We sell garden machines online, and the gap in our range is a wire-free robotic lawn mower for big gardens: people with up to a hectare who won't bury a boundary cable. It should get round a hectare every week in daylight, say 12 hours a day, run 5.4 hours on a charge and climb a 50 percent slope. Cutting height has to adjust at least from 25 to 55 mm. It lives outside and gets hosed down, so IPX5, and it must pass EN 50636-2-107, including blades that stop within 2 seconds of it being lifted. It uses the charging station we already have: two prongs 28 mm apart and 80 mm long, centred 126 mm above the ground, giving 30 V at up to 4 A.

It goes out by parcel. Keep it within 780 x 600 x 330 mm and 15 kg, so one person can get it out of the carton, and it should survive an 80 cm drop in that carton. Customers will grab it by whatever they can reach, so it mustn't come apart in their hands. Returns will mostly be scuffed bodywork or tired batteries. We need to change either without opening up the electronics.

We're planning 8,000 a year. Parts and assembly should come in under 700 euros without the station. We have our own assembly hall and test bench, and the usual suppliers: sheet metal, die casting, machining, plastics and rubber moulding, extrusion, springs, fasteners, foam, painting, circuit boards, motors and batteries.

# The design

**What a hectare and a slope ask for**

I start with the area. At 0.43 m/s and a 260 mm cut the mower covers 0.43 × 0.26 × 3,600, about 400 m² an hour. With 15% overlap, a 5.4-hour charge does some 1,850 m². Refilling the 12 Ah used takes a 4 A station about four hours, so a hectare takes 5.4 rounds of 9.4 hours, or 51 of the week's 84 daylight hours. A 150 mm cut would need 88 and fail. A 350 mm cut, with the same distance from blade tip to outer edge, would widen my 529 mm body to about 619 mm, past the 600 limit. So it is one 260 mm disc.

The slope sets the drive. At 13.5 kg the weight is 132 N, and 59 N of that pulls downhill at 50%. With 12 N for rolling in grass, two wheels of 128 mm radius need 71 × 0.128 / 2 = 4.5 N m each. A turn that leaves one wheel doing all the work needs 9.1 N m. I choose bought brushless gearmotors, 45 W and 150:1, at 8 N m rated and 15 N m peak.

Four driven wheels would grip better. But each gearmotor weighs 0.8 kg, so two more bring the mower to 15.1 kg even if their wheels weigh no more than casters. They also cost the most per piece of anything in the drive. Cost and mass both say two driven rear wheels and two free casters in front.

**Fitting it under 330 mm**

The disc sits 205 mm ahead of the axle. There the casters swing a full circle and clear its guard by about 13 mm. The battery is two packs of 25.2 V and 7 Ah. Stacking them above the boards would add 72 mm to a 299 mm machine and break the height limit, so they go low. One hangs between the inner ends of the wheel motors, which are 124 mm apart. The other goes in the nose. Putting both under the axle would help traction, but the front pack adds 0.8 × 9.81 × 385 / 355 = 8.5 N to the casters, and I want the nose held down on a climb.

With no wire, the mower must know where it is. Cameras need light and a clean lens. I take a bought multi-band satellite antenna on a 1 mm steel ground plane, high under plastic, and a 4G radio. Trees and house walls will weaken it, so the controller stops blades and wheels once the receiver's estimate of its own error passes a set limit. The mower then waits for a better signal or to be fetched. The station must therefore stand under open sky, the error to allow has to be tested, and grass under trees may stay uncut.

**Cutting without a big motor**

A rigid bar would pass every stone's blow to the spindle. Six swinging blades, 45 × 18 × 0.6 mm, fold back instead. At 2,400 rpm each pulls on its screw with 0.0033 kg × 0.107 m × 251² = 22 N, only 2.5 MPa on the 8.8 mm² of an M4 shoulder screw. Blows from stones are to be tested. The motor drives the disc directly: 75 W, 0.29 N m. Blades are stamped, hardened and ground stainless strip. The disc is moulded glass-filled nylon on a turned aluminium hub, because tilt at the hub's small face shows five times larger at the rim.

For height I move only the motor in its cup, the disc and the guard, on two 8 mm rods, from 20 to 65 mm. An M8 screw turns at 100 rpm behind a 2:1 gear pair, so it lifts at 2 mm/s. Its lead angle is 3.2°, well under the friction angle of brass on steel, about 6° when greased, so it holds without a brake. Two bushes guide on one rod. The other rod runs in a slot, which takes up the scatter of the mouldings.

**Keeping the hose out**

The electronics sit in a moulded tub and upper housing, both glass-filled PP, closed on a 3 mm foam cord squeezed to 2 mm. Each moving shaft through the wall is a leak path, so I allow only three: two axles and the spindle, each behind a lip seal. A rubber bellows closes the gap round the lifting motor. Stop button, key, lift, collision and handle all carry magnets that are read through the wall. The packs hang in open-bottomed bays outside the sealed space, each closed from below by a gasketed hatch with four screws.

**A cover that feels a push**

Bumper strips sense only where they are fitted, so the whole cover floats. It stands on four posts whose close-wound springs stay straight up to 23 N in total. A cover of about 2.6 kg pulls 11 N down the steepest slope, so it doesn't trip there. After that it yields at 7 N/mm, until buffers stop it at 10 mm fore and aft or 5 mm sideways. A hit at full speed carries ½ × 13.5 × 0.43² = 1.2 J and the springs take about half, so the buffers must take the rest. Lifting the cover raises a plunger in each post by up to 10 mm.

Ball sockets hold the cover at about 70 N each. When the mower hangs by its cover, each carries about 11 × 9.81 / 4 = 27 N. A firm pull frees the cover for repair, once the lock that each socket still needs is opened with a tool.

Cover, hood and rear wall are PP moulded in colour. Thermoformed sheet has cheaper tools but can't form the post seats and screw bosses, and paint adds cost and shows every scuff. Surround, side panels and stop button are ASA for sunlight. The lid is polycarbonate. It and the PP need a UV stabiliser, which isn't specified yet.

**Wheels and casters**

The wheel's mid-plane lies 37.5 mm outside the middle of its bearing, so I put that bearing in a moulded flange as far out as the seal allows. The wheel is PP with an overmoulded tyre. Its nut at 15 N m clamps with 15 / (0.2 × 0.010) = 7.5 kN. On the 474 mm² of PP under the washer that is 16 MPa, and PP would creep. So a sintered steel hub has a round neck that passes through and stands 0.3 mm proud. The nut clamps steel, and the hub's hexagon drives the wheel. Casters run on bent 10 mm stainless rod.

**Processes, wiring and assembly**

At 8,000 a year the bodywork and housings pay for injection tools, with 1.5° of draft on the main walls of tub and upper housing. The axle bearings' seats are bored afterwards, and those of the swivel and guide bushes are reamed. Both drive flanges come from one tool, as do both hatches, and one post design serves four times. That is how I work towards the price.

The blade motor's lead has a loop for the 45 mm of travel. The lead to the upper housing has one too, so the housing can be lifted and unplugged.

Assembly starts with the tub: carriage and lift from above, bellows from below, drives from the sides, then charging contacts and power board. The finished upper housing closes it. Posts, handle, casters, wheels, guard, disc and packs follow, and the cover presses on last.

**Check against the brief**

- Hectare a week: 51 of 84 hours worked out, without waits for a lost position; to be tested on a real lawn with trees.
- 5.4 hours: 14 × 25.2 / 55 = 6.4 h with new packs fully used; to be tested. That allows 16% wear, and packs worn further will miss it. Packs of 6 Ah in the same size would cost less, but they give 5.5 h and would miss it after 2% wear.
- 50% slope: torque met, 4.5 against 8 N m rated, and 9.1 against 15 N m peak in a turn on one wheel. Even with all the weight on the driven wheels, friction must reach 59 / 118 = 0.5. The casters' share raises that and must be worked out. Grip on wet grass to be tested.
- Cutting height: met, 20 to 65 mm against 25 to 55.
- IPX5, EN 50636-2-107 and the 2-second stop: to be tested. Shorted windings brake the blades.
- Station: met in position. The contacts stand 108 to 138 mm high, 28 mm apart and about 57 mm behind the nose, so 80 mm prongs reach them. The charger holds 29.25 V, which leaves 0.75 V of the station's 30 V; losses at 4 A must be worked out.
- Size: met, 695 × 529 × 299 mm within 780 × 600 × 330. Mass: met, 13.5 of 15 kg.
- Carton drop: to be tested. The packing should bear on tyres and tub, not on the floating cover.
- Holding together: missed at the worst place. A steady lift by both sides puts 27 N on each socket, but the bump springs' grip on their plastic spigots isn't shown for that. All the weight on one corner, about 107 N, is more than the 70 N of its socket. Each socket needs a lock that only a tool opens, within reach while the hood is on, and lock and post, with its spring's grip, must be worked out and pull-tested for that weight with a jerk on top. Hood, lid, port bezel and wheel caps need a pull test too.
- Battery: met, behind four screws a hatch. Bodywork: to be checked, because the hood's screws lie inside the cover and a tool must first reach the socket locks. Neither needs the sealed housing opened.
- 700 euros: not costed; parts and assembly must be priced before release. Two driven wheels, repeated parts and unpainted PP serve it.

Weak spots remain. The blades stay about 135 mm inside the widest part of the body, so a strip along walls is left uncut. With the cover pushed fully sideways and a wheel leaning the worst way, I estimate only 0.1 mm between them. Moulding scatter can use that up, so the side buffers must reach further and stop the cover sooner. One chip on the power board may reach 130 °C in 45 °C air, and so misses its limit of 125 °C. Both need measuring on the first machines. The chip also needs more copper to carry off its heat, worked out to keep it below 125 °C; the board may grow.

The model that follows doesn't have the socket locks, the longer side buffers or the chip's extra copper yet. I won't release it without all three, nor before the stop on an unsure position has been tested.

design.py (build123d, millimetres) builds the pieces and their assembly, and ends with product, the parts list, where each made piece names the folder of its shop programs. Its other words: bodies: what moves as one, the first standing still; joins: how the copies of a body hold; joints: a tree, each at 0 in the pose drawn; stops: copies that meet at the end of a range; loops: pins that close a linkage; couples: gears, screws, belts and cables; rolls: how it runs on the floor; springs: their two ends; cables: drawn only; order: each copy with the way it comes from, and how far; show: about six seconds of the product at work; along: threaded on before the wire is fixed; slings: cloth or cord fast to two bodies; yearly: how many are made in a year; spec: the ratings, loads, sizes and flows of such a product; drives: what moves each axis; tools: tool points with their payload; unit: two parts of one bought reducer or screw. Part 1 of 4:

FILE: design.py
"""Wire-free robotic lawn mower: two drive wheels, two casters, a six-blade disc on a powered lift, under a floating cover."""
import math
from functools import cache

from build123d import *

# The origin is on the ground under the drive axle. The nose points to -x, the left side is -y.

# ---------------------------------------------------------------- general
WALL = 3.0
DRAFT = 1.5
COVE = WALL / 2  # in the inside corners of walls
SHUT_OFF = 4  # the lean of a step in a mould's parting, where steel shuts on steel
SIDES = (-1, 1)
LARGE, SMALL = 4.2, 2.9  # thread-forming screws
PILOT = {LARGE: 3.3, SMALL: 2.3}
CLEAR = {LARGE: 4.6, SMALL: 3.3}
BOSS = {LARGE: 8.4, SMALL: 6.0}


def both(half):
    """The corners (x, y, radius) of an outline that is symmetric about y = 0, from those of its +y half."""
    return [*half, *((x, -y, r) for x, y, r in reversed(half) if y)]


def oblong(x0, x1, y0, y1, r):
    return [(x0, y0, r), (x1, y0, r), (x1, y1, r), (x0, y1, r)]


def centred(length, width, r):
    return oblong(-length / 2, length / 2, -width / 2, width / 2, r)


def pairs(*places):
    """Each place on the left and on the right."""
    return [(x, side * y, *rest) for x, y, *rest in places for side in SIDES]


def polar(r, angle):
    return r * math.cos(math.radians(angle)), r * math.sin(math.radians(angle))


def circle_of(r, count, first=0):
    return [polar(r, first + 360 * k / count) for k in range(count)]


def slope(angle):
    return math.tan(math.radians(angle))


def shifted(places, x, y=0):
    return [(x + a, y + b) for a, b in places]


# ---------------------------------------------------------------- skin
AXLE_Z = 128
SKIRT_Z, SILL_Z, SILL_TOP = 46, 86, 116
SKIRT = both([(-521, 0, 1200), (-499, 286, 135), (-170, 233, 300), (-60, 233, 45)])
SKIRT_DRAFT, SILL_RUN, SILL_R = 4, 40, 9
BAND = both([(-512, 0, 1200), (-491, 274, 127), (-200, 228, 20)])  # the nose band, at the sill's height
BAND_DRAFT = 4
DECK_Z = 100
DECK = both([(-511, 0, 1200), (-490, 267, 125), (-190, 218, 900), (152, 214, 76), (189, 0, 700)])  # the hood's walls, at DECK_Z
# Along the deck: x, lean of the wall, and how far the shoulder runs down the wall and into the roof.
SHOULDER = [(-510, 4.5, 11, 26), (-465, 5.5, 42, 48), (-380, 7.5, 70, 64), (-200, 7.5, 42, 58), (0, 7.5, 15, 40), (110, 6, 11, 32), (178, 3.5, 11, 36)]
ROOF_Z, ROOF_X, ROOF_RUN, ROOF_FALL, NOSE_FALL = 298, 70, 582, 92, 30
CROWN_AT, CROWN_NOSE, CROWN_TAIL = 200, 18, 9  # the roof's fall to each side
HOOD_WALL, HOOD_GAP = 2.6, 0.5
CHEEK = (-361, 125)  # the hood's lowest point
HOOD_FRONT = [(-540, 168), (-500, 163), (-460, 152), (-417, 138), CHEEK]
HOOD_FLANK = [CHEEK, (-355, 147), (-345, 168), (-328, 190), (-301, 208), (-264, 224), (-187, 245), (-71, 266), (66, 278), (190, 281)]
FENDER = both([(-200, 254, 5), (85, 254, 200), (152, 236, 45), (195, 0, 720)])  # at the skirt's height
FENDER_R, FENDER_Z, FENDER_LEAN, FENDER_EDGE = 150, 272, 4.5, 13
ARCH_R, ARCH_Z, ARCH_FOOT, TAIL_BAND_Z = 127, 124, -136, 234
OPENING = both([(-346, 0, 230), (-326, 104, 78), (-90, 131, 1200), (106, 113, 46), (123, 0, 330)])  # the surround's outer edge
THROAT = both([(-306, 0, 150), (-293, 66, 48), (-110, 92, 800), (75, 69, 22), (86, 0, 210)])  # and its inner edge
OPENING_LAP, FUNNEL_DEPTH = 4.5, 20
SPRUE_AT, SPRUE_D = (-150, 113), 14  # a notch in the hood, under the surround, where the sprue is drilled off
PORT_W, PORT_H, PORT_Z, PORT_X = 130, 46, 126, -508  # charging slot
PORT = oblong(-PORT_W / 2, PORT_W / 2, PORT_Z - PORT_H / 2, PORT_Z + PORT_H / 2, 18)
TAIL = both([(80, 191, 0), (149, 187, 30), (184, 0, 640)])  # rear wall
TAIL_Z, TAIL_TOP, TAIL_STRIP_Z, TAIL_SHELF_X = 62, 264, 106, 94
TAIL_GROOVE = oblong(-178, 178, 135, 175, 12)
TAIL_RELIEF, SHELF_DRAFT, TAIL_RIBS = 4, 0.6, (-140, -70, 0, 70, 140)
# Two level ribs and two arms hand a push on the bumper strip on to the cover
TAIL_BOWS, TAIL_BOW_X, TAIL_BOW_R = (141, 185), 152, 500  # the ribs' heights, and the arc of their free edge
TAIL_ARM_X, TAIL_ARM_Z, TAIL_ARM_T, TAIL_GUSSET = -50, (180, 244), 2.8, (0, 158)  # tip; lower edge at root and tip; the gusset's reach in x and y
PORT_BARB, PORT_BARB_W = 0.6, 30  # the bezel's snaps
RIM_X, RIM_W = -366, 16  # bumper rim, under the skirt's front
RIM_STATIONS, RIM_INSET = (2, 6, 10), 6.2  # of 40 along the skirt
HOOD_SCREWS, TAIL_SCREWS = pairs((-440, 140), (-205, 148)), pairs((140, 55), (112, 142))
SURROUND_STATIONS, CUP_D = (3, 12, 21), 18  # of 24 round the opening
# The ribbed panel ahead of each wheel arch: its front edge, from the sill up to its tip
SIDE_EDGE = [(-300, 105), (-292, 150), (-266, 187), (-222, 213), (-160, 234), (-94, 246)]
SIDE_T, SIDE_GAP, SIDE_BORDER, SIDE_PITCH, SIDE_GROOVE = 2.4, 0.15, 5, 6, (2.6, 0.7)
SIDE_PINS, SIDE_PIN_D, SIDE_PIN_L, SIDE_HOLE, SIDE_YAW = [(-268, 128), (-176, 128), (-186, 206)], 4, 8, 4.3, 6.5

# ---------------------------------------------------------------- drive wheels
WHEEL_Y, WHEEL_W = 200, 40  # inner face
TYRE_R, RIM_R, LUGS, LUG_ANGLE = 121, 117, 28, 24
CAP_R, CAP_Z, CAP_WALL, DISH_R, DISH_DEPTH, CAP_RIBS = 115.5, 40, 2.5, 93, 10, 60
TONGUE = both([(-52, 0, 60), (-46, 34, 22), (104, 57, 5)])
TONGUE_PANEL = both([(-25, 18, 6), (72, 31, 7), (84, 0, 60)])
TONGUE_ANGLE = 112
HOOK_R, HOOK_W, HOOK_T, HOOK_BARB, LEDGE_Z = 106, 14, 2.2, 0.7, 18  # the cap's snaps
HUB_AF, HUB_FOOT, HUB_Z, HUB_NECK, HUB_TOP = 30, -2, 12, 17, 15.5
WHEEL_FLOAT = 0.3  # the hub's neck stands this far proud of the wheel's boss, so that the washer bears on steel alone
JOURNAL_D, SHAFT_D, SHAFT_FLATS, SHAFT_THREAD = 15, 12, 10, 17
JOURNAL_PLAY = 0.03  # 15 f7: the bearing slides on and is bonded, so that no press force passes through the gearbox
AXLE_BEARING_Z, AXLE_SEAL_Z, FLANGE_TOP, FLANGE_SIDE = 4, 9.5, 17, 76
BEARING_SEAT, SEAL_SEAT = 23.98, 24.01  # bored: 24 N7 for the 6802 bearing, 24 H8 for the DIN 3760 seal
SEAT_Y, SEAT_D, SEAT_ROOT, SEAT_SCREWS = 176, 48, -19, pairs((-30, 30), (30, 30))
GEARBOX_Z, GEARBOX_D, GEARBOX_L, MOTOR_L, GEAR_RATIO = -10, 42, 54, 50, 150  # 42 planetary gearbox
GEARBOX_SCREWS = circle_of(18, 4, 45)

# ---------------------------------------------------------------- chassis
FLOOR_Z, BELLY_Z, SPLIT_Z = 112, 62, 170
TUB = both([(-458, 92, 38), (-352, 92, 24), (-322, 160, 24), (118, 160, 50)])
BELLY = oblong(-69, 69, -160, 160, 30)
FLANGE_W, CORD_D, CORD_INSET, CORD_GROOVE = 8, 3, -3, 2
# Tongues on the flange that the cover strikes: after 10 of travel at nose and tail, after 5 to each side
BUFFERS = [oblong(120, 148.9, -10, 10, 3), *(oblong(x0, x1, *sorted((side * y0, side * y1)), r) for x0, x1, y0, y1, r in ((-484.5, -460, 37, 53, 7), (-215, -195, 162, 201.4, 4), (92, 108, 150, 182, 7)) for side in SIDES)]
HOUSING_SCREWS = pairs((-470.5, 45), (-420, 104.5), (-285, 172.5), (-205, 172.5), (-130, 172.5), (-55, 172.5), (55, 172.5), (130.5, 105), (130.5, 36))
PACK = (64, 100, 72)  # 7S2P of 18650 cells
BAYS = [(0, BELLY_Z), (-385, FLOOR_Z)]  # the front pack and its hatch screws come out ahead of the guard
BAY, BAY_H, BAY_LEAD = centred(67, 103, 6), 74, (16, 20)
BAY_KEY_Y = 47  # a rib in the bay and a groove in the pack, which goes in one way round only
SOCKET_HOLE, SOCKET_NOSE, KEY_FLAT = 14, 10, 1  # the sealed sockets of packs and charging plug, keyed by a flat
HATCH, HATCH_SCREWS = centred(86, 138, 8), pairs((-33, 63.5), (33, 63.5))
GASKET, GASKET_SHEET, GASKET_T = centred(78, 114, 11.5), 5, 3.4  # foam, squeezed by a third
HATCH_LIP, HATCH_RIBS, HATCH_RIB_Y = GASKET_T + 1.4, (-26, -19, 19, 26), 50  # the ribs keep the hatch flat on its gasket
PAD, PAD_T, PADS, PAD_SEAT = centred(33, 16, 2), 8, pairs((0, 39.5)), 0.5  # foam under each end of the pack, near the screws, squeezed by a quarter
POWER_Z, POWER_BOARD, POWER_SCREWS = 166, (110, 150), pairs((-27, 44), (27, 44))
HANDLE_Y, GRIP = 62, (108, 130, 66, 84)
# The handle rocks up against the tub when it is lifted, and brings a magnet to its sensor
TRUNNION_D, HANDLE_PIVOT, HANDLE_ANGLE, BRACKET_Y, BRACKET_SCREWS = 6, (84, FLOOR_Z - 3.2), 12, 74, [(-10, 0), (10, 0)]
BEAM, BEAM_Z, HANDLE_MAGNET, HANDLE_SEAT, HANDLE_SENSOR_Z = (92, 104), 101.6, (98, 36), (98, -36), FLOOR_Z + 9.5
BRACKETS = pairs((HANDLE_PIVOT[0], BRACKET_Y))
HANDLE_SCREWS = [at for x, y in BRACKETS for at in shifted(BRACKET_SCREWS, x, y)]
CHARGE_SCREWS, CONTACT_AT, CONTACT_Z, CHARGE_LEAD = pairs((-437, 31)), pairs((-473.5, 14)), 108, (-440.5, 0)
COILS, PICKUP_Z, PICKUP_H, VENT_AT = pairs((-430, 60)), 126, 10, (92, 0)
TUB_RIBS, CLIPS = (-285, -105), pairs((-250, 132), (-140, 132))
# The upper housing's raised parts: outline, top, edge radius.
WING_Z, SPINE_Z, DOME_Z, PANEL_Z = 206, 222, 242, 264
RAISED = [(oblong(-434, -330, -66, 66, 18), 202, 6), (oblong(-30, 118, -160, 160, 50), WING_Z, 6), (oblong(-384, 100, -92, 92, 30), SPINE_Z, 8), (oblong(-258, -120, -47, 47, 24), DOME_Z, 5), (oblong(-156, 78, -60, 60, 12), PANEL_Z, 4)]
LOGIC_X, LOGIC_Z, LOGIC_BOARD, LOGIC_SCREWS = -92, 250, (108, 100), pairs((-48, 44), (48, 44))
ANTENNA_X, ANTENNA_Z, ANTENNA_SCREWS = -213, 225, pairs((-22, 31), (28, 31))
RADIO_X, RADIO_Z, RADIO_SCREWS = -300, 210, pairs((0, 42))
# Sockets, in each board's own frame
POWER_SOCKETS = {"rear pack": (47, 28), "front pack": (-47, 55), "charge": (-47, -58), "left": (0, -66), "right": (0, 66), "blade": (-46, 14), "lift": (-48, -16), "home": (-48, -36), "logic": (47, -28), "coils": (47, 60), "handle": (28, 70)}
LOGIC_SOCKETS = {"post 1": (8, 44), "post 2": (8, -44), "post 3": (30, 44), "post 4": (30, -44), "stop": (49, -17), "key": (49, -5), "rain": (49, 7), "bump 1": (-14, 44), "bump 2": (19, -44), "power": (49, 25), "keypad": (-48, 0), "gnss": (-49, 25), "radio": (-48, -15)}
SENSOR_SOCKET = (10.5, 0)
SENSOR_BOARD, SENSOR_PITCH, BOARD_T = (50, 18), 42, 1.6
# A three-axis Hall sensor at each end reads the cover's shift along, across and in yaw: x, y and the housing's top
BUMPS, BUMP_GAP, BUMP_BOARD, BUMP_PITCH, BUMP_SOCKET = [(-358, 0, SPINE_Z), (84, 126, WING_Z)], 6, (42, 18), 34, (7.5, 0)
RING_MAGNET = (15, 3.5, 4)  # outside, bore, height

# ---------------------------------------------------------------- lid and controls
LID = both([(-288, 0, 120), (-278, 57, 42), (-120, 77, 700), (6, 62, 6)])
LID_TOP, LID_LONG_R, LID_CROSS_R, LID_WALL, LID_SKIRT_Z, LID_LIP_Z = 289, 1900, 500, 2.5, 236, 251
LID_SEAM, LID_SEAM_W, LID_SEAM_DEPTH = -115, 1, 0.4  # across the lid
LID_HINGE, LID_LUG_Y, LID_LUG_T, LID_OPEN = (-270, 246), 21.5, 4.2, 90
LID_FORK = (LID_LUG_Y - LID_LUG_T - 1.5, LID_LUG_Y + 1.5)
CATCH_X, CATCH_Z, LATCH_Z = 9.3, 276, 281.2  # the lid's tab, and the button's edge that holds it
STOP, STOP_TOP, STOP_ANGLE = oblong(8, 57, -55, 55, 7), 293, 10
STOP_PIVOT, STOP_LUG_Y, STOP_ARM = (-8, 270), 41.5, (42, 45)  # under the lid, 16 ahead of the face, so that all of the face trips
STOP_X, STOP_MAGNET_Z, STOP_SENSOR_Z = 30, PANEL_Z + 8.2, PANEL_Z - 4.5  # spring and magnet stand above the flat panel, which sheds water
KEY_X, KEY_SEAT, KEY_DEPTH, KEY_SENSOR_Z = -22, PANEL_Z + 3, 6, PANEL_Z - 15.5  # the key caps a kerb
KEYPAD, KEYPAD_SCREWS = oblong(-138, -42, -46, 46, 6), pairs((-131, 32), (-49, 32))
RAIN_PINS, RAIN_Z, RAIN_L = pairs((67, 7)), PANEL_Z - 11, 16
KEY_H = 14.5
PIN_D, PIN_FIT, PIN_L, LID_PIN_L, MAGNET_D, MAGNET_H = 4, 3.96, 10, 50, 8, 3

# ---------------------------------------------------------------- cover posts
POSTS = pairs((-298, 124, SPLIT_Z + WALL), (40, 136, WING_Z))
POST_WELL_D, POST_WELL, POST_LIFT, POST_BEND_Z, POST_BALL_Z, POST_BALL_D = 26, 26, 10, 30, 64, 12
COIL_Z, COIL_ID, COIL_WIRE, COIL_TURNS, COIL_PITCH = 14, 11, 2, 15, 2.01
COIL_L = COIL_TURNS * COIL_PITCH + COIL_WIRE
SPIGOT_D, SPIGOT_L = 11.3, 13  # the coil is wound onto these and grips them, which leaves three turns free
SOCKET_TOP, SOCKET_SCREWS, SOCKET_BARB, SOCKET_FINGERS, BALL_SEAT_D = 5.25, pairs((0, 12.5)), 0.8, 6, 6
POST_GROOVE, BUMP_ANGLE = 1.15, 17
POST_COLLAR_R, POST_COLLAR_Z, POST_LIP, POST_PLEATS, POST_RUBBER = 12, 7.5, 1.4, 5, 1.5  # the bellows' hold on cap and head

# ---------------------------------------------------------------- cutter; heights count from the blades
DISC_X, CUT_Z, CUT_RANGE = -205, 55, (20, 65)
DISC_R, DISC_Z, BLADES, PIVOT_R = 106, 1.2, 6, 94
BLADE_L, BLADE_W, BLADE_T, BLADE_EYE, BLADE_HOLE, BLADE_BEVEL = 45, 18, 0.6, 9.3, 6.3, 20
HUB_FACE, DISC_SCREWS = 10, circle_of(15, 3, 90)
GUARD, GUARD_Z = both([(-146, 146, 144), (42, 146, 140), (110, 120, 14)]), 20
CUP_Z, CUP_R, ARM_Z, ARM_TOP, MOTOR_Z = 24.6, 36, 106, 136, 39
MOTOR_PILOT, SPINDLE_SEAL_Z, GUIDE_SEAT = 22, CUP_Z + 1.5, 10
GUARD_SCREWS, MOTOR_SCREWS, RING_SCREWS = circle_of(26, 4), circle_of(18, 4, 45), circle_of(67, 6, 30)
RODS, ROD_D, ROD_L, SCREW_X, HOME_AT = pairs((28, 44)), 8, 95, 54, (68, 44)
ROD_SEAT_Z = ARM_Z + CUT_RANGE[0]  # the top of the rods' sockets in the tub
ROD_PLAY, ROD_SLOT = 0.04, (8.1, 9.4)  # in the tower
TOWER_Z, TOWER, TOWER_SCREWS = ARM_TOP + CUT_RANGE[1], (14, 106, 62), pairs((26, 75), (92, 75))
TOWER_LEAN = 3.5  # of its legs, along whose edges the mould's halves shut
MODULE, GEAR_TEETH, PINION_TEETH, GEAR_W, LEAD = 0.8, 50, 25, 6, 1.25
LIFT_MOTOR_X, GEAR_Z = SCREW_X + MODULE * (GEAR_TEETH + PINION_TEETH) / 2, TOWER_Z + 6.5
BEAD = 0.5  # on the bellows' flanges, which are 1.6 thick

# ---------------------------------------------------------------- casters
CASTERS, CASTER_R, CASTER_W, TRAIL = pairs((-385, 158)), 50, 46, 30
CASTER_GROOVES, CASTER_SCREWS, CASTER_BEARING = 16, circle_of(29, 3, 90), 7
CASTER_FLOAT, CASTER_SPIGOT, SWIVEL_SEAT = 0.4, (26.4, 2.5, 10), 12
STEM_D, STEM_BEND, STEM_TAP, STEM_SIDE, SWIVEL_Z, SWIVEL_TOP = 10, 14, 12, 38, 142, 180
STEM = [(0, 0, SWIVEL_TOP + 1.3), (0, 0, 122), (TRAIL, STEM_SIDE, 104), (TRAIL, STEM_SIDE, CASTER_R), (TRAIL, -CASTER_BEARING - 8, CASTER_R)]
STEM_PINS = (SWIVEL_Z - 4.5, CASTER_BEARING + 11.5)  # height of the upper cross pin, y of the lower


# ================================================================ shapes that many pieces use
ALONG_X = Plane((0, 0, 0), x_dir=(0, 1, 0), z_dir=(1, 0, 0))  # sketches in y and z
ALONG_Y = Plane.XZ  # sketches in x and z


def outline(corners, inset=0.0, z=0.0):
    """A closed wire round corners (x, y, radius), set in by inset."""
    points = [Vector(x, y, z) for x, y, _ in corners]
    sense = math.copysign(1, sum(a.cross(b).Z for a, b in zip(points, points[1:] + points[:1])))
    turns = []
    for k, (_, _, r) in enumerate(corners):
        a, b = (points[k] - points[k - 1]).normalized(), (points[(k + 1) % len(points)] - points[k]).normalized()
        angle = math.atan2(a.cross(b).Z, a.dot(b))
        inward = Vector(-(a + b).Y, (a + b).X).normalized() * sense
        tip, way = points[k] + inward * (inset / math.cos(angle / 2)), math.copysign(1, angle) * sense
        r = max(r - way * inset, 0.3) if r else 0
        leg = r * math.tan(abs(angle) / 2)
        turns.append((tip - a * leg, tip + inward * (way * r * (1 / math.cos(angle / 2) - 1)), tip + b * leg))
    edges = []
    for (start, middle, end), (following, _, _) in zip(turns, turns[1:] + turns[:1]):
        if (end - start).length > 1e-6:
            edges.append(Edge.make_three_point_arc(start, middle, end))
        if (following - end).length > 1e-6:
            edges.append(Edge.make_line(end, following))
    return Wire(edges)


def tower(corners, *levels):
    """A solid through one outline at several levels (z, inset)."""
    return Solid.make_loft([outline(corners, inset, z) for z, inset in levels], ruled=True)


def rim_at(solid, z):
    """The edges that lie level at z."""
    return [e for e in solid.edges() if all(abs((e @ t).Z - z) < 1e-4 for t in (0, 0.5, 1))]


def notches(solid, *levels):
    """The sharp inside edges: all of them, or those that lie level at the heights given."""
    faces = {}
    for face in solid.faces():
        for edge in face.edges():
            faces.setdefault(edge, []).append(face)
    def sharp(edge):
        a, b = (face.normal_at(edge @ 0.5) for face in faces[edge])
        return a.dot(b) < 0.8 and solid.is_inside(edge @ 0.5 + (a - b) * 0.1)
    edges = [edge for z in levels for edge in rim_at(solid, z)] if levels else solid.edges()
    return [edge for edge in edges if len(faces[edge]) == 2 and sharp(edge)]


def coved(solid, r=COVE, *levels):
    """With those edges rounded."""
    return solid.fillet(r, notches(solid, *levels))


def rooted(plate, z, *features, r=COVE):
    """A plate and the features that stand on its face at the level z, with their roots rounded."""
    first, *others = (coved(only(plate.fuse(feature)), r, z) for feature in features)
    return only(first.fuse(*others).clean()) if others else first


def drafted(corners, z0, z1, inset=0.0, draft=DRAFT, edge=0.0):
    """An outline at z0, drawn to z1 with draft; edge rounds its far end."""
    solid = tower(corners, (z0, inset), (z1, inset + abs(z1 - z0) * slope(draft)))
    return solid.fillet(edge, rim_at(solid, z1)) if edge else solid


def peg(d, z0, z1, at=(0, 0), draft=1.0):
    """A round boss or hole, d across at z0, that narrows toward z1."""
    place, height = Plane((at[0], at[1], z0), x_dir=(1, 0, 0), z_dir=(0, 0, z1 - z0)), abs(z1 - z0)
    return Solid.make_cone(d / 2, d / 2 - height * slope(draft), height, place) if draft else Solid.make_cylinder(d / 2, height, place)


def rod(d, z0, z1, at=(0, 0)):
    return peg(d, z0, z1, at, 0)


def boss(size, root, tip, at):
    """The boss for a thread-forming screw of that size."""
    return peg(BOSS[size], tip, root, at, -0.7)


def pilot(size, mouth, floor, at):
    return rod(PILOT[size], mouth, floor, at)


def keyed(d, z0, z1, at=(0, 0)):
    """A round peg or hole with a flat toward +x."""
    return rod(d, z0, z1, at).cut(block(at[0] + d / 2 - KEY_FLAT, at[0] + d, at[1] - d, at[1] + d, z0, z1))


def block(x0, x1, y0, y1, z0, z1):
    return Solid.make_box(abs(x1 - x0), abs(y1 - y0), abs(z1 - z0), Plane((min(x0, x1), min(y0, y1), min(z0, z1))))


def rib(a, b, root, tip, thick=1.8):
    """A drafted rib from a to b that stands from z = root to z = tip, where it is that thick."""
    a, b = Vector(*a), Vector(*b)
    side = Vector(-(b - a).Y, (b - a).X).normalized() * (thick / 2)
    return drafted([(p.X, p.Y, 0) for p in (a + side, b + side, b - side, a - side)], tip, root, draft=-0.6)


def turned(*profile):
    """A profile of corners (r, z) or (r, z, radius), revolved about z."""
    return Solid.revolve(Face(ALONG_Y * outline([(*p, 0)[:3] for p in profile])), 360, Axis.Z)


def across(wire, reach=400):
    """A profile in x and z, drawn right through the mower."""
    return Solid.extrude(Face(ALONG_Y.offset(-reach) * wire), (0, -2 * reach, 0))


def lines(*points):
    return [Edge.make_line(a, b) for a, b in zip(points, points[1:])]


def cut(*tools):
    add(list(tools), clean=False, mode=Mode.SUBTRACT)


def pleats(r0, r1, z0, z1, count):
    """The zigzag of a bellows, from r0 at z0 to r0 at z1."""
    return [(r1 if k % 2 else r0, z0 + (z1 - z0) * k / count / 2) for k in range(2 * count + 1)]


def hexagon(flats, r=0):
    return [(*p, r) for p in circle_of(flats / math.sqrt(3), 6)]


def only(shape):
    return max(shape.solids(), key=lambda s: s.volume)


def stations(corners, inset, count):
    """Places at even steps along the +y half of a symmetric outline, from its front to its back, each with its way inward."""
    wire, found = outline(corners), []
    start = wire.edges()[0].length / 2 / wire.length  # the middle of the front
    for k in range(count + 1):
        at, way = wire @ (start + k / count / 2), wire % (start + k / count / 2)
        inward = Vector(way.Y, -way.X)
        found.append((at + inward * inset, inward))
    return found


def half_ring(points, side):
    """A curve through points that crosses y = 0 squarely at both ends."""
    points = [Vector(p.X, side * p.Y * (0 < k < len(points) - 1), p.Z) for k, p in enumerate(points)]
    return Edge.make_spline(points, [Vector(0, points[1].Y), Vector(0, -points[-2].Y)], parameters=list(range(len(points))), scale=False)


def skinned(*bands, caps=()):
    """A symmetric solid whose faces are lofted, band by band, through rings of points."""
    faces = [f for side in SIDES for band in bands for f in Shell.make_loft([Wire([half_ring(r, side)]) for r in band], ruled=len(band) == 2).faces()]
    return Solid(Shell([*faces, *(Face(Wire([half_ring(r, side) for side in SIDES])) for r in caps)])).fix()


# ================================================================ the skin, set in by t
def roof(x, y, t=0.0):
    """Height of the hood's crown."""
    def height(x, y):
        u = (ROOF_X - x) / ROOF_RUN
        return ROOF_Z - ROOF_FALL * u**2 - NOSE_FALL * u**10 - (CROWN_TAIL + (CROWN_NOSE - CROWN_TAIL) * u) * (y / CROWN_AT) ** 2
    return height(x, y) - t * math.hypot(1, height(x + 0.5, y) - height(x - 0.5, y), height(x, y + 0.5) - height(x, y - 0.5))


def on_roof(p, t=0.0):
    return Vector(p.X, p.Y, roof(p.X, p.Y, t))


def shoulder_at(x):
    """Lean and the two legs of the shoulder, blended between the rows."""
    a, b = next(((a, b) for a, b in zip(SHOULDER, SHOULDER[1:]) if x <= b[0]), SHOULDER[-2:])
    f = min(max((x - a[0]) / (b[0] - a[0]), 0), 1)
    f = (f + f * f * (3 - 2 * f)) / 2
    return [p + (q - p) * f for p, q in zip(a[1:], b[1:])]


@cache
def deck(t):
    """Flanks, shoulder and roof as one body."""
    foot, bends, middle = [], [], Vector(-110, 0)
    for at, inward in stations(DECK, t, 36):
        lean, down, over = shoulder_at(at.X - inward.X * t)
        wall = lambda z: at + inward * ((z - DECK_Z) * slope(lean)) + Vector(0, 0, z)
        eave = wall(DECK_Z)
        for _ in range(5):
            eave = wall(roof(eave.X, eave.Y, t))
        low, high = wall(eave.Z - down + 0.6 * t), on_roof(eave + inward * (over - 0.6 * t), t)
        knee = wall(high.Z - (on_roof(high + inward, t) - high).Z * (over - 0.6 * t))
        foot.append(wall(SILL_Z - 14 - t))
        bends.append([low * (1 - f) ** 2 + knee * (2 * f * (1 - f)) + high * f**2 for f in (0, 0.25, 0.5, 0.75, 1)])
    bend = [list(r) for r in zip(*bends)]
    crown = [[on_roof(middle + (p - middle) * f, t) for p in bend[-1]] for f in (1, 0.88, 0.76, 0.64, 0.52)]
    cap = [Vector(*tuple(middle + (p - middle) * 0.2)[:2], roof(middle.X, 0, t)) for p in bend[-1]]
    return skinned([foot, bend[0]], bend, crown, [crown[-1], cap], caps=(foot, cap))


def hood_side(up):
    """All that lies below the hood's edge, when that is raised by up."""
    front, flank = ([(x - up * 0.5, z + up) for x, z in curve] for curve in (HOOD_FRONT, HOOD_FLANK))
    far = [flank[-1], (400, flank[-1][1]), (400, -100), (-700, -100), (-700, front[0][1]), front[0]]
    return across(Wire([Edge.make_spline([Vector(p) for p in c]) for c in (front, flank)] + lines(*far)))


def skirt(t):
    knee = (SILL_Z - SKIRT_Z) * slope(SKIRT_DRAFT)
    body = tower(SKIRT, (SKIRT_Z - t, t - t * slope(SKIRT_DRAFT)), (SILL_Z - t / 2, knee + t - t / 2 * slope(SKIRT_DRAFT)), (SILL_TOP - t / 2, knee + SILL_RUN + t))
    return body.fillet(SILL_R - t, rim_at(body, SILL_Z - t / 2))


def nose_band(t):
    """The upright band under the hood's front edge; it ends in a step behind the cheek."""
    top = [Vector(x, z - 1.5 - t) for x, z in HOOD_FRONT[:-1]] + [Vector(CHEEK[0] + 3 - t, CHEEK[1] - 2 - t)]
    side = Wire([Edge.make_spline(top), *lines(top[-1], (CHEEK[0] + 8 - t, SKIRT_Z), (top[0].X, SKIRT_Z), top[0])])
    return only(tower(BAND, (SILL_Z - 6 - t, t - (6 + t) * slope(BAND_DRAFT)), (180, t + (180 - SILL_Z) * slope(BAND_DRAFT))) & across(side))


def fender(t):
    """Both wheel arches, and the band that joins them round the tail."""
    r, centre = FENDER_R - t, Vector(0, FENDER_Z - FENDER_R)
    start, middle, top = (centre + Vector(polar(r, a)) for a in (180 - FENDER_LEAN, 135, 90))
    foot = Vector(start.X - (start.Y - SKIRT_Z + t) * slope(FENDER_LEAN), SKIRT_Z - t)
    side = Wire([Edge.make_three_point_arc(start, middle, top), *lines(top, (200, top.Y), (200, foot.Y), foot, start)])
    body = only(tower(FENDER, (0, t - SKIRT_Z * slope(DRAFT)), (300, t + (300 - SKIRT_Z) * slope(DRAFT))) & across(side))
    crest = lambda p: abs(p.Z - top.Y) < 0.01 or abs((Vector(p.X, p.Z) - centre).length - r) < 0.01 or (p.X < start.X and p.Z > foot.Y + 1)
    return body.fillet(FENDER_EDGE - t, [e for e in body.edges() if crest(e @ 0.5) and not (abs((e @ 0.5).Y) < 1 and (e @ 0.5).X < 1)])


def wheel_cut(up):
    """What is cut from under the arches and the tail band."""
    r, centre, z = ARCH_R + up, Vector(0, ARCH_Z), TAIL_BAND_Z + up
    start, middle, end = (centre + Vector(polar(r, a)) for a in (174, 120, 72))
    run = Vector(end.X + (end.Y - z) / slope(9), z)
    return across(Wire([Edge.make_three_point_arc(start, middle, end), Edge.make_tangent_arc(run, Vector(-1, 0), end), *lines(run, (400, z), (400, -100), (ARCH_FOOT - up - 15, -100), start)]))


@cache
def hull(t):
    """The grey cover's body."""
    return only(deck(HOOD_WALL + HOOD_GAP + t).fuse(skirt(t), nose_band(t), fender(t)))


# ================================================================ floating cover
def surround_rings():
    """The surround's section as rings: over the top from its outer edge to the throat, then back underneath."""
    outer = lambda inset, t: [on_roof(a + way * inset, t) for a, way in stations(OPENING, 0, 24)]
    inner = lambda out, t: [on_roof(a - way * out, t) for a, way in stations(THROAT, 0, 24)]
    return [outer(0, -0.05), outer(0.3, -1.2), outer(7, -1.6), outer(12, -0.2), inner(1.2, FUNNEL_DEPTH - 5), inner(0, FUNNEL_DEPTH),
            inner(2.4, FUNNEL_DEPTH), inner(3.2, FUNNEL_DEPTH - 3.2), outer(11.5, 2.6), outer(OPENING_LAP + 0.6, 2.6), outer(OPENING_LAP + 0.4, -0.05)]


def surround_seats():
    """Where the surround's bosses end."""
    places = [stations(OPENING, 9, 24)[k][0] for k in SURROUND_STATIONS]
    return pairs(*[(round(p.X, 1), round(p.Y, 1), round(roof(p.X, p.Y)) - 17) for p in places])


def hood_seats():
    """Where the hood's bosses end."""
    return [(x, y, round(roof(x, y)) - 18) for x, y in HOOD_SCREWS] + [(x, y, TAIL_TOP + WALL) for x, y in TAIL_SCREWS]


def rim_seats():
    return pairs(*[(round(p.X, 1), round(p.Y, 1)) for p in (stations(SKIRT, RIM_INSET, 40)[k][0] for k in RIM_STATIONS)])


def bump_seats():
    """Where the bosses of the cover's magnets end."""
    return [(x, y, z + BUMP_GAP + RING_MAGNET[2]) for x, y, z in BUMPS]


def ball_seats():
    """Where the cover lies on the posts."""
    return [(x, y, z + POST_BALL_Z + SOCKET_TOP) for x, y, z in POSTS]


def cups(t):
    """The hollows in the cover's roof, grown by t: they take the bosses of hood and surround, and carry the post sockets and the rear magnet."""
    x, y, z = bump_seats()[1]
    places = [*((*at, CUP_D) for at in hood_seats() + surround_seats()), *((x, y, z + WALL, 33) for x, y, z in ball_seats()), (x, y, z + 13, 10)]
    return [peg(d + 2 * t, z - t, max(z + 36, ROOF_Z), (x, y), -DRAFT) for x, y, z, d in places]


def opening():
    return drafted(OPENING, 200, 320, OPENING_LAP, 0)


def port(inset, x0, x1, draft=0.0):
    return ALONG_X * drafted(PORT, x0, x1, inset, draft)


def flank(out):
    """What lies behind the cover's flank, set out by so much."""
    inset, lean = HOOD_WALL + HOOD_GAP - out, slope(shoulder_at(SIDE_EDGE[0][0])[0])
    return tower(DECK, *((z, inset + (z - DECK_Z) * lean) for z in (SILL_Z, TAIL_TOP)))


@cache
def side_pins(side):
    """The frame of each pin of a side panel, on the cover's flank; all point outward along the panel's draw."""
    lean = math.radians(shoulder_at(SIDE_EDGE[0][0])[0])
    way = Vector(math.sin(math.radians(SIDE_YAW)), side * math.cos(math.radians(SIDE_YAW)), math.tan(lean))
    hits = [flank(0).find_intersection_points(Axis((x, 0, z), (0, side, 0))) for x, z in SIDE_PINS]
    return [Plane(max((p for p, _ in found), key=lambda p: side * p.Y), x_dir=Vector(0, 0, 1).cross(way), z_dir=way) for found in hits]


def make_cover(drilled=True):
    skirt_ribs = [rib(tuple(a)[:2], tuple(a + way * 11)[:2], SILL_TOP, SKIRT_Z + 4, 1.4) for a, way in (stations(SKIRT, 0, 40)[k] for k in (16, 19, 22))]
    magnet_bosses = [peg(d, z, z + height, (x, y), -1) for (x, y, z), d, height in zip(bump_seats(), (8, BOSS[SMALL]), (28, 12))]
    inside = [*cups(WALL), *(peg(BOSS[LARGE], SKIRT_Z, 135, at, -0.5) for at in rim_seats()), *magnet_bosses, *skirt_ribs, *(r.mirror(Plane.XZ) for r in skirt_ribs)]
    holes = [*(rod(CLEAR[LARGE], z - 4, z + 1, (x, y)) for x, y, z in hood_seats()), *(rod(CLEAR[SMALL], z - 4, z + 1, (x, y)) for x, y, z in surround_seats())]
    holes += [rod(d, z - 1, z + 4, at) for x, y, z in ball_seats() for d, at in ((BALL_SEAT_D, (x, y)), *((CLEAR[SMALL], at) for at in shifted(SOCKET_SCREWS, x, y)))]
    holes += [pin * rod(SIDE_HOLE, -6, 2) for side in SIDES for pin in side_pins(side) if drilled]
    with BuildPart() as cover:
        add(hull(0), clean=False)
        cut(wheel_cut(0).cut(cups(WALL)[-1], magnet_bosses[1]), *cups(0))
        cut(only(hull(WALL).cut(*inside)))
        cut(opening().cut(*(rod(CUP_D + 0.6, 190, z + 0.01, (x, y)) for x, y, z in surround_seats())), port(0, PORT_X - 20, PORT_X + 16),
            *holes, *(pilot(LARGE, SKIRT_Z, SKIRT_Z + 34, at) for at in rim_seats()), *(pilot(SMALL, z, z + depth, (x, y)) for (x, y, z), depth in zip(bump_seats(), (9.7, 14))))
    return only(cover.part)


def side_prism(wire, side):
    """A profile in x and z, drawn through one flank."""
    return Solid.extrude(Face(ALONG_Y.offset(-side * 170) * wire), (0, side * 100, 0))


def side_outline(inset):
    """Along the sill, up the wheel arch, and down the front edge."""
    centre, r = Vector(0, FENDER_Z - FENDER_R), FENDER_R + 2.5 + inset
    edge = Edge.make_spline([Vector(p) for p in SIDE_EDGE])
    front = [edge @ t + Vector((edge % t).Y, -(edge % t).X) * inset for t in (0.02 * inset / SIDE_BORDER + k * (1 - 0.14 * inset / SIDE_BORDER) / 6 for k in range(7))]
    foot, knee = Vector(-r - 1.5, front[0].Y), centre + Vector(polar(r, 180 - FENDER_LEAN))
    tip = centre + (front[-1] - Vector(0, 2) - centre).normalized() * r
    return Wire([Edge.make_spline(front), *lines(front[-1], tip), Edge.make_three_point_arc(tip, centre + Vector(polar(r, 155)), knee), *lines(knee, foot, front[0])])


def side_panel(side):
    """From its first pin, with z along its draw. Push-on clips hold the pins inside the cover."""
    (width, depth), face, pins = SIDE_GROOVE, SIDE_GAP + SIDE_T, side_pins(side)
    field = side_prism(side_outline(SIDE_BORDER), side).cut(flank(face - depth))
    levels = range(SIDE_EDGE[0][1] + SIDE_BORDER + 2, SIDE_EDGE[-2][1] - SIDE_PITCH, SIDE_PITCH)
    grooves = [ALONG_X * tower([(0, z - 25, 0), (side * 300, z + 14, 0), (side * 300, z + 14 + width, 0), (0, z - 25 + width, 0)], (-400, 0), (0, 0)) for z in levels]
    plate = only((flank(face) & side_prism(side_outline(0), side)).cut(flank(SIDE_GAP))).cut(*(s for g in grooves for s in (g & field).solids()))
    with BuildPart() as panel:
        add(pins[0].to_local_coords(only(plate)))
        add([pins[0].to_local_coords(pin * turned((0, 1), (SIDE_PIN_D / 2 + 0.04, 1), (SIDE_PIN_D / 2 - 0.04, 1 - SIDE_PIN_L), (SIDE_PIN_D / 2 - 0.6, -SIDE_PIN_L), (0, -SIDE_PIN_L))) for pin in pins])
    return only(panel.part)


def make_left_panel():
    return side_panel(-1)


def make_right_panel():
    return side_panel(1)


def magnet_seat(mouth, floor, at):
    """A seat for an 8 x 3 disc magnet, with play for glue, cored on to the floor."""
    way = math.copysign(1, floor - mouth)
    return rod(MAGNET_D + 0.2, mouth, mouth + way * MAGNET_H, at).fuse(peg(MAGNET_D - 1.4, mouth + way * MAGNET_H, floor, at, 0.6))


def tail_clearance():
    """Room for the hood's rear bosses, which reach below its edge."""
    return [rod(12, TAIL_TOP, 300, at) for at in TAIL_SCREWS]


def make_hood():
    bosses = [peg(BOSS[LARGE], z, 310, (x, y), -0.6) for x, y, z in hood_seats()]
    with BuildPart() as hood:
        add(deck(0), clean=False)
        cut(only(deck(HOOD_WALL).cut(*bosses)))
        cut(hood_side(0).cut(*tail_clearance()), opening(), rod(SPRUE_D, 200, 320, SPRUE_AT), *(pilot(LARGE, z, round(roof(x, y) - 3, 1), (x, y)) for x, y, z in hood_seats()))
    return only(hood.part)


def make_surround():
    rings = surround_rings()
    with BuildPart() as surround:
        add(skinned(*zip(rings, rings[1:] + rings[:1])))
        add([boss(SMALL, roof(x, y) - 1.4, z, (x, y)) for x, y, z in surround_seats()])
        cut(*(pilot(SMALL, z, z + 13, (x, y)) for x, y, z in surround_seats()))
    return only(surround.part)


def under_shelf(x, t=WALL):
    """The underside of the rear wall's shelf, which has draft along x."""
    return TAIL_TOP - t + (TAIL[2][0] - x) * slope(SHELF_DRAFT)


def tail_body(t):
    """The rear wall's body: a bowed face with a long groove, and a bumper strip along its foot."""
    corners = [(x - 20 * (x == TAIL[0][0] and t > 0), y + 1.2 * math.copysign(x == TAIL[0][0] and t > 0, y), r) for x, y, r in TAIL]
    face = tower(corners, (TAIL_Z - t, t), (TAIL_TOP, t))
    if t:
        face &= across(Wire(lines((40, 0), (200, 0), (200, under_shelf(200, t)), (40, under_shelf(40, t)), (40, 0))))
    strip = tower(corners, (TAIL_Z - t, t - TAIL_RELIEF), (TAIL_STRIP_Z - 5 - t / 2, t - TAIL_RELIEF), (TAIL_STRIP_Z + 1 - t / 2, t + 0.5)) & block(TAIL[0][0] - t * 5, 220, -220, 220, 0, 300)
    groove = (ALONG_X * drafted(TAIL_GROOVE, 190, 132, -t - 6, 8)).cut(tower(corners, (TAIL_Z, t + TAIL_RELIEF), (TAIL_TOP, t + TAIL_RELIEF)))
    return only(face.fuse(strip).cut(groove))


def tail_arm_side():
    """An arm from the side, drawn right through: it tapers to a tip that bears on the underside of the wheel arch."""
    r, centre, x = FENDER_R - WALL, Vector(0, FENDER_Z - FENDER_R), TAIL[0][0]
    ends = math.degrees(math.acos(TAIL_ARM_X / r)), 180 - math.degrees(math.asin((TAIL_TOP - centre.Y) / r))
    tip, middle, top = (centre + Vector(polar(r, a)) for a in (ends[0], sum(ends) / 2, ends[1]))
    return across(Wire([Edge.make_three_point_arc(tip, middle, top), *lines(top, (200, TAIL_TOP), (200, TAIL_ARM_Z[0]), (x, TAIL_ARM_Z[0]), (TAIL_ARM_X, TAIL_ARM_Z[1]), tip)]))


def tail_arm():
    """The right arm: it carries the side forward behind the wheel, and a gusset ties it to the shelf."""
    x, y, _ = TAIL[0]
    flared, root = y + (x - TAIL_ARM_X) * slope(SHELF_DRAFT), TAIL_SHELF_X + 4
    web = tower([(x, y - TAIL_ARM_T, 0), (x, y, 0), (TAIL_ARM_X, flared, 0), (TAIL_ARM_X, flared - TAIL_ARM_T, 0)], (TAIL_Z, 0), (TAIL_TOP, 0))
    gusset = Wire.make_polygon([(a, b, under_shelf(a)) for a, b in ((root, TAIL_GUSSET[1]), (root, y - 2), (TAIL_GUSSET[0], y - 1))])
    return only(web.fuse(Solid.extrude(Face(gusset), (0, 0, WALL))) & tail_arm_side())


def make_rear_wall():
    ribs = [ALONG_X * rib((y, TAIL_Z), (y, TAIL_TOP), 183, 159 - y * y / 900, 1.6) for y in TAIL_RIBS]
    ribs += [Pos(TAIL_BOW_X - TAIL_BOW_R, 0, z) * turned((TAIL_BOW_R, -0.65), (TAIL_BOW_R + 40, -1.1), (TAIL_BOW_R + 40, 1.1), (TAIL_BOW_R, 0.65)) for z in TAIL_BOWS]
    arm = tail_arm()
    with BuildPart() as wall:
        add(tail_body(0))
        cut(only(tail_body(WALL).cut(*ribs)))
        cut(drafted(oblong(0, TAIL_SHELF_X, -184, 184, 4), TAIL_TOP + 1, TAIL_TOP - 6, draft=0), drafted(oblong(0, 126, -118, 118, 20), TAIL_TOP + 1, TAIL_TOP - 6, draft=0))
        cut(*(rod(CLEAR[LARGE], TAIL_TOP - 4, TAIL_TOP + 1, at) for at in TAIL_SCREWS))
        add([arm, arm.mirror(Plane.XZ)])
    return only(wall.part)

def make_bumper_rim():
    z = SKIRT_Z - WALL
    ribs = [rib(tuple(a)[:2], tuple(a + way * (RIM_W - 6))[:2], z + 1, SKIRT_Z + 8, 1.4) for a, way in (stations(SKIRT, 4.6, 40)[k] for k in (1, 4, 8, 12))]
    with BuildPart() as rim:
        add(tower(SKIRT, (z, 0.1), (SKIRT_Z, 0)))
        add(tower(SKIRT, (SKIRT_Z, RIM_W - 2.4), (SKIRT_Z + 10, RIM_W - 2.1)))
        cut(tower(SKIRT, (z, RIM_W + 0.3), (SKIRT_Z + 10, RIM_W)), block(RIM_X, 0, -300, 300, 0, 100))
        add([*ribs, *(r.mirror(Plane.XZ) for r in ribs)])
        cut(*(rod(CLEAR[LARGE], z, SKIRT_Z, at) for at in rim_seats()))
    return only(rim.part)


def band_face(inset):
    """What lies behind the nose band's face, set in by inset."""
    return tower(BAND, (SILL_Z, inset), (180, inset + (180 - SILL_Z) * slope(BAND_DRAFT)))


def band_front(z):
    """The x of the nose band's face, on the centre line."""
    return outline(BAND).bounding_box().min.X + (z - SILL_Z) * slope(BAND_DRAFT)


def port_barb(way):
    """Catches behind the cover's wall, at the slot's lower or upper edge."""
    edge = PORT_Z + way * PORT_H / 2
    x = band_front(edge) + WALL + 0.3
    return across(outline([(x, edge - way, 0), (x, edge + way * PORT_BARB, 0), (x + 0.8, edge + way * PORT_BARB, 0), (x + 5, edge - way, 0)]), PORT_BARB_W / 2)


def make_port_bezel():
    top, y = PORT_Z + PORT_H / 2, PORT_BARB_W / 2 + 1.5
    with BuildPart() as bezel:
        add(only((port(-5, PORT_X - 12, PORT_X + 12) & band_face(-2)).cut(band_face(-0.02), block(band_front(top) - 0.1, 0, -y, y, top - 1, top + 10))))
        add([only(port(0, PORT_X - 12, PORT_X + 13, 0.6) & band_face(-1)), *(port_barb(way) for way in SIDES)])
        cut(port(1.7, PORT_X - 12, PORT_X + 14, 1.5))
    return only(bezel.part)


def socket_pocket():
    """The ball's room, from the fingers' throat up."""
    r, throat = POST_BALL_D / 2 + 0.1, POST_BALL_D / 2 - SOCKET_BARB
    z = -math.sqrt(r**2 - throat**2)
    side = [Edge.make_three_point_arc(Vector(throat, z), Vector(polar(r, -15)), Vector(r, 0)), *lines((r, 0), (r + SOCKET_TOP * slope(SHUT_OFF), SOCKET_TOP), (0, SOCKET_TOP), (0, z), (throat, z))]
    return Solid.revolve(Face(ALONG_Y * Wire(side)), 360, Axis.Z)


def make_post_socket():
    """From the ball's centre. Six fingers, 1.6 thick, snap under the ball: about 70 N on or off, against the 27 N that each post carries when the mower hangs by its cover."""
    root, tip, throat, outer = SOCKET_TOP - 2, -6.4, POST_BALL_D / 2 - SOCKET_BARB, POST_BALL_D / 2 + 1.7
    with BuildPart() as socket:
        add(turned((0, root), (outer + 0.2, root), (outer - 0.1, tip), (0, tip)))
        cut(*(rib(polar(3, a), polar(10, a), tip, root, 1.2) for a in range(30, 390, 360 // SOCKET_FINGERS)))
        add([drafted(centred(20, 32, 8), SOCKET_TOP, root), *(boss(SMALL, root, -2.5, at) for at in SOCKET_SCREWS)])
        cut(socket_pocket(), turned((0, -3), (throat, -3), (throat, -3.6), (outer - 0.8, tip), (0, tip)), *(pilot(SMALL, SOCKET_TOP, -2.5, at) for at in SOCKET_SCREWS))
    return only(socket.part)


# ================================================================ cover posts, from the seat of their cap
def make_post_plunger():
    foot, top = -POST_WELL, COIL_Z + SPIGOT_L
    with BuildPart() as plunger:
        add(turned((0, foot), (11, foot), (12, foot + 0.9), (11.97, foot + 3), (7, foot + 3), (6.65, COIL_Z), (SPIGOT_D / 2 + 0.06, COIL_Z), (SPIGOT_D / 2 - 0.06, top - 1), (SPIGOT_D / 2 - 0.8, top), (0, top)))
        cut(magnet_seat(foot, top - 2.5, (0, 0)))
    return plunger.part


def make_post_cap():
    stop = -POST_WELL + 3 + POST_LIFT
    collar = [(POST_COLLAR_R - 1, 9), (POST_COLLAR_R, 8), (POST_COLLAR_R, POST_COLLAR_Z + 0.05), (10.5, POST_COLLAR_Z)]
    with BuildPart() as cap:
        add(drafted(centred(SENSOR_PITCH + 10, 34, 17), 0, 3))
        add([turned((0, 9), *collar, (10.6, 3), (8.7, 0), (8.5, stop), (0, stop)), turned((11, 1), (12.8, 1), (12.7, -2), (11.1, -2))])
        fillet(notches(only(cap.part), 3), COVE)
        cut(turned((0, 9), (6.9, 9), (7.15, stop), (0, stop)))
        cut(turned((13.3, 0), (15.3, 0), (15.25, POST_GROOVE, 0.5), (13.35, POST_GROOVE, 0.5)))  # for an O-ring 27 x 1.5, which keeps the well dry
        with Locations((-SENSOR_PITCH / 2, 0, 3), (SENSOR_PITCH / 2, 0, 3)):
            Hole(CLEAR[SMALL] / 2)
    return cap.part


def make_post_head():
    rest, r = COIL_Z + COIL_L, SPIGOT_D / 2
    tip = rest - SPIGOT_L
    with BuildPart() as head:
        add(turned((0, tip), (r - 0.8, tip + 0.1), (r, tip + 1), (r, rest), (7.5, rest + 0.04), (10.55, rest + 0.2), (10.55, rest + 3.4), (5.4, rest + 3.8), (3.7, rest + 9), (3.7, POST_BALL_Z - 3), (0, POST_BALL_Z - 3)))
        with Locations((0, 0, POST_BALL_Z)):
            Sphere(POST_BALL_D / 2)
        cut(turned((0, tip), (3.2, tip), (3, rest + 2), (2.3, rest + 7), (2.15, POST_BALL_Z + 2.5), (0, POST_BALL_Z + 2.5)))
    return head.part


def post_pleats():
    """The bellows' inside, from its bead up to its lip."""
    rest, cuff = COIL_Z + COIL_L, 10.25  # stretched by 3% over cap and head
    bead = [(cuff, 3 + COVE), (cuff, POST_COLLAR_Z), (POST_COLLAR_R + 0.1, POST_COLLAR_Z)]
    return [*bead, *pleats(cuff, 14.5, 9, rest, POST_PLEATS)[1:], (cuff, rest + 3.4), (POST_BALL_D / 2, rest + 3.8)]


def make_post_bellows():
    """Its bead sits under the cap's collar and its lip on the head's flange, so both ends stay on when the cover is lifted."""
    inside = post_pleats()
    outside, (hole, lip) = [(r + POST_RUBBER, z) for r, z in reversed(inside[2:-2])], inside[-1]
    with BuildPart() as bellows:
        add(turned(*inside, (hole, lip + POST_LIP), (outside[0][0], lip + POST_LIP), *outside, (outside[-1][0], inside[0][1])))
    return bellows.part


def sleeve(outer, inner, length):
    """A plain ring from z = 0: springs, bushes, washers and seals are drawn so."""
    with BuildPart() as ring:
        with BuildSketch():
            Circle(outer / 2)
            Circle(inner / 2, mode=Mode.SUBTRACT)
        extrude(amount=length)
    return ring.part


LIFT_SPRING = dict(wire=1.2, outer=20.4, active_coils=4, free_length=30, fitted_length=POST_WELL - 3)
STOP_SPRING = dict(wire=1.1, outer=18, active_coils=6, free_length=38, fitted_length=STOP_TOP - LID_WALL - PANEL_Z)
HANDLE_SPRING = dict(wire=0.8, outer=10, active_coils=3, free_length=15, fitted_length=round(FLOOR_Z - BEAM_Z, 1))


def coil(spring):
    return sleeve(spring["outer"], spring["outer"] - 2 * spring["wire"], spring["fitted_length"])


def make_lift_spring():
    return coil(LIFT_SPRING)


def make_stop_spring():
    return coil(STOP_SPRING)


def make_handle_spring():
    return coil(HANDLE_SPRING)


def make_bump_spring():
    """Close-wound with 30 N of initial tension: the four posts stand straight up to 23 N, twice the cover's weight down a 27 degree slope, and then yield at 7 N a millimetre."""
    with BuildPart() as spring:
        with BuildLine():
            path = Helix(COIL_PITCH, COIL_TURNS * COIL_PITCH, (COIL_ID + COIL_WIRE) / 2, center=(0, 0, COIL_WIRE / 2))
        with BuildSketch(Plane(path @ 0, z_dir=path % 0)):
            Circle(COIL_WIRE / 2)
        sweep(is_frenet=True)
    return spring.part


# ================================================================ chassis
def on_side(side, y):
    """The frame of a wheel drive: z points out along the axle."""
    return Plane((0, side * y, AXLE_Z), x_dir=(-side, 0, 0), z_dir=(0, side, 0))


def bays(t):
    """The two battery bays, open downward, grown by t."""
    return [Pos(x, 0) * drafted(BAY, z - 1, z + BAY_H + t, -t, 1, COVE + t) for x, z in BAYS]


@cache
def tub_body(t):
    top = SPLIT_Z + t
    return only(drafted(TUB, top, FLOOR_Z + t, t - t * slope(DRAFT), edge=10 - t).fuse(drafted(BELLY, top, BELLY_Z + t, t - t * slope(DRAFT), edge=14 - t)).clean())


def ears(z0, z1):
    """Lugs round the sealing flange, for the housing screws."""
    return [peg(15, z0, z1, at) for at in HOUSING_SCREWS]


def nearest_wall(at):
    p = outline(TUB, 2).distance_to_with_closest_points(Vector(*at))[1]
    return p.X, p.Y


def drive_seat():
    """Bosses and ribs round the tube on the tub's side, in the drive's frame."""
    corners, root = SEAT_SCREWS, SEAT_ROOT
    frame = [rib(corners[a], corners[b], root, -1, 1.8) for a, b in ((0, 1), (1, 3), (3, 2), (2, 0))]
    return [*(boss(LARGE, root, 0, at) for at in corners), *frame, *(rib((x * 0.6, y * 0.6), (x, y), root, -1, 1.8) for x, y in corners)]


def outrigger(x, y):
    """The arm and tube that carry a caster."""
    side = math.copysign(1, y)
    roots = [(x - 22, side * 91), (x + 22, side * 91), (x + 56, side * 142)]
    plate = drafted([(x - 12, y + side * 15, 14), (x - 27, side * 84, 0), (x + 70, side * 84, 0), (x + 70, side * 158, 0), (x + 10, y + side * 15, 14)], SPLIT_Z, SPLIT_Z - WALL)
    ribs = [rib((x, y), at, SPLIT_Z - 1, SWIVEL_Z + 2, 2) for at in roots]
    return [rooted(plate, SPLIT_Z - WALL, peg(19, SPLIT_Z, SWIVEL_Z, (x, y), 0.7), *ribs), rooted(plate, SPLIT_Z, peg(19, SPLIT_Z, SWIVEL_TOP, (x, y), 0.7))]


def tub_bosses():
    """Blind bosses that are screwed into from below: size, place, mouth, depth."""
    return [*((LARGE, at, z, 11) for x, z in BAYS for at in shifted(HATCH_SCREWS, x)), *((LARGE, at, FLOOR_Z, 11.5) for at in HANDLE_SCREWS + CHARGE_SCREWS), *((SMALL, at, FLOOR_Z, 9.5) for at in shifted(RING_SCREWS, DISC_X))]


def spring_spigot(z, way):
    """Centres an end of the handle's spring."""
    return peg(HANDLE_SPRING["outer"] - 2.2, z - way * 0.5, z + way * 2, HANDLE_SEAT, 8)


def cord_groove():
    floor = SPLIT_Z - CORD_GROOVE
    groove = only(drafted(TUB, SPLIT_Z, floor, CORD_INSET - 2.2).cut(drafted(TUB, SPLIT_Z, floor, CORD_INSET + 2.2, -DRAFT)))
    return groove.fillet(1, rim_at(groove, floor))


def tub_room():
    """The inside, round the battery bays, the cutter's collar and the height drive's sockets."""
    inner = FLOOR_Z + WALL
    walls = [*bays(WALL), peg(2 * CUP_R + 11, inner + 6, FLOOR_Z, (DISC_X, 0), -1), peg(13, inner + 6, FLOOR_Z, (DISC_X + SCREW_X, 0), -1)]
    walls += [peg(14, ROD_SEAT_Z, FLOOR_Z, at, -1) for at in shifted(RODS, DISC_X)]
    room = only(tub_body(WALL).cut(*walls))
    return room.fillet(COVE, [e for z in (BELLY_Z + WALL, inner) for e in rim_at(room, z) if any(wall.is_inside(e @ 0.5, 0.01) for wall in walls)])
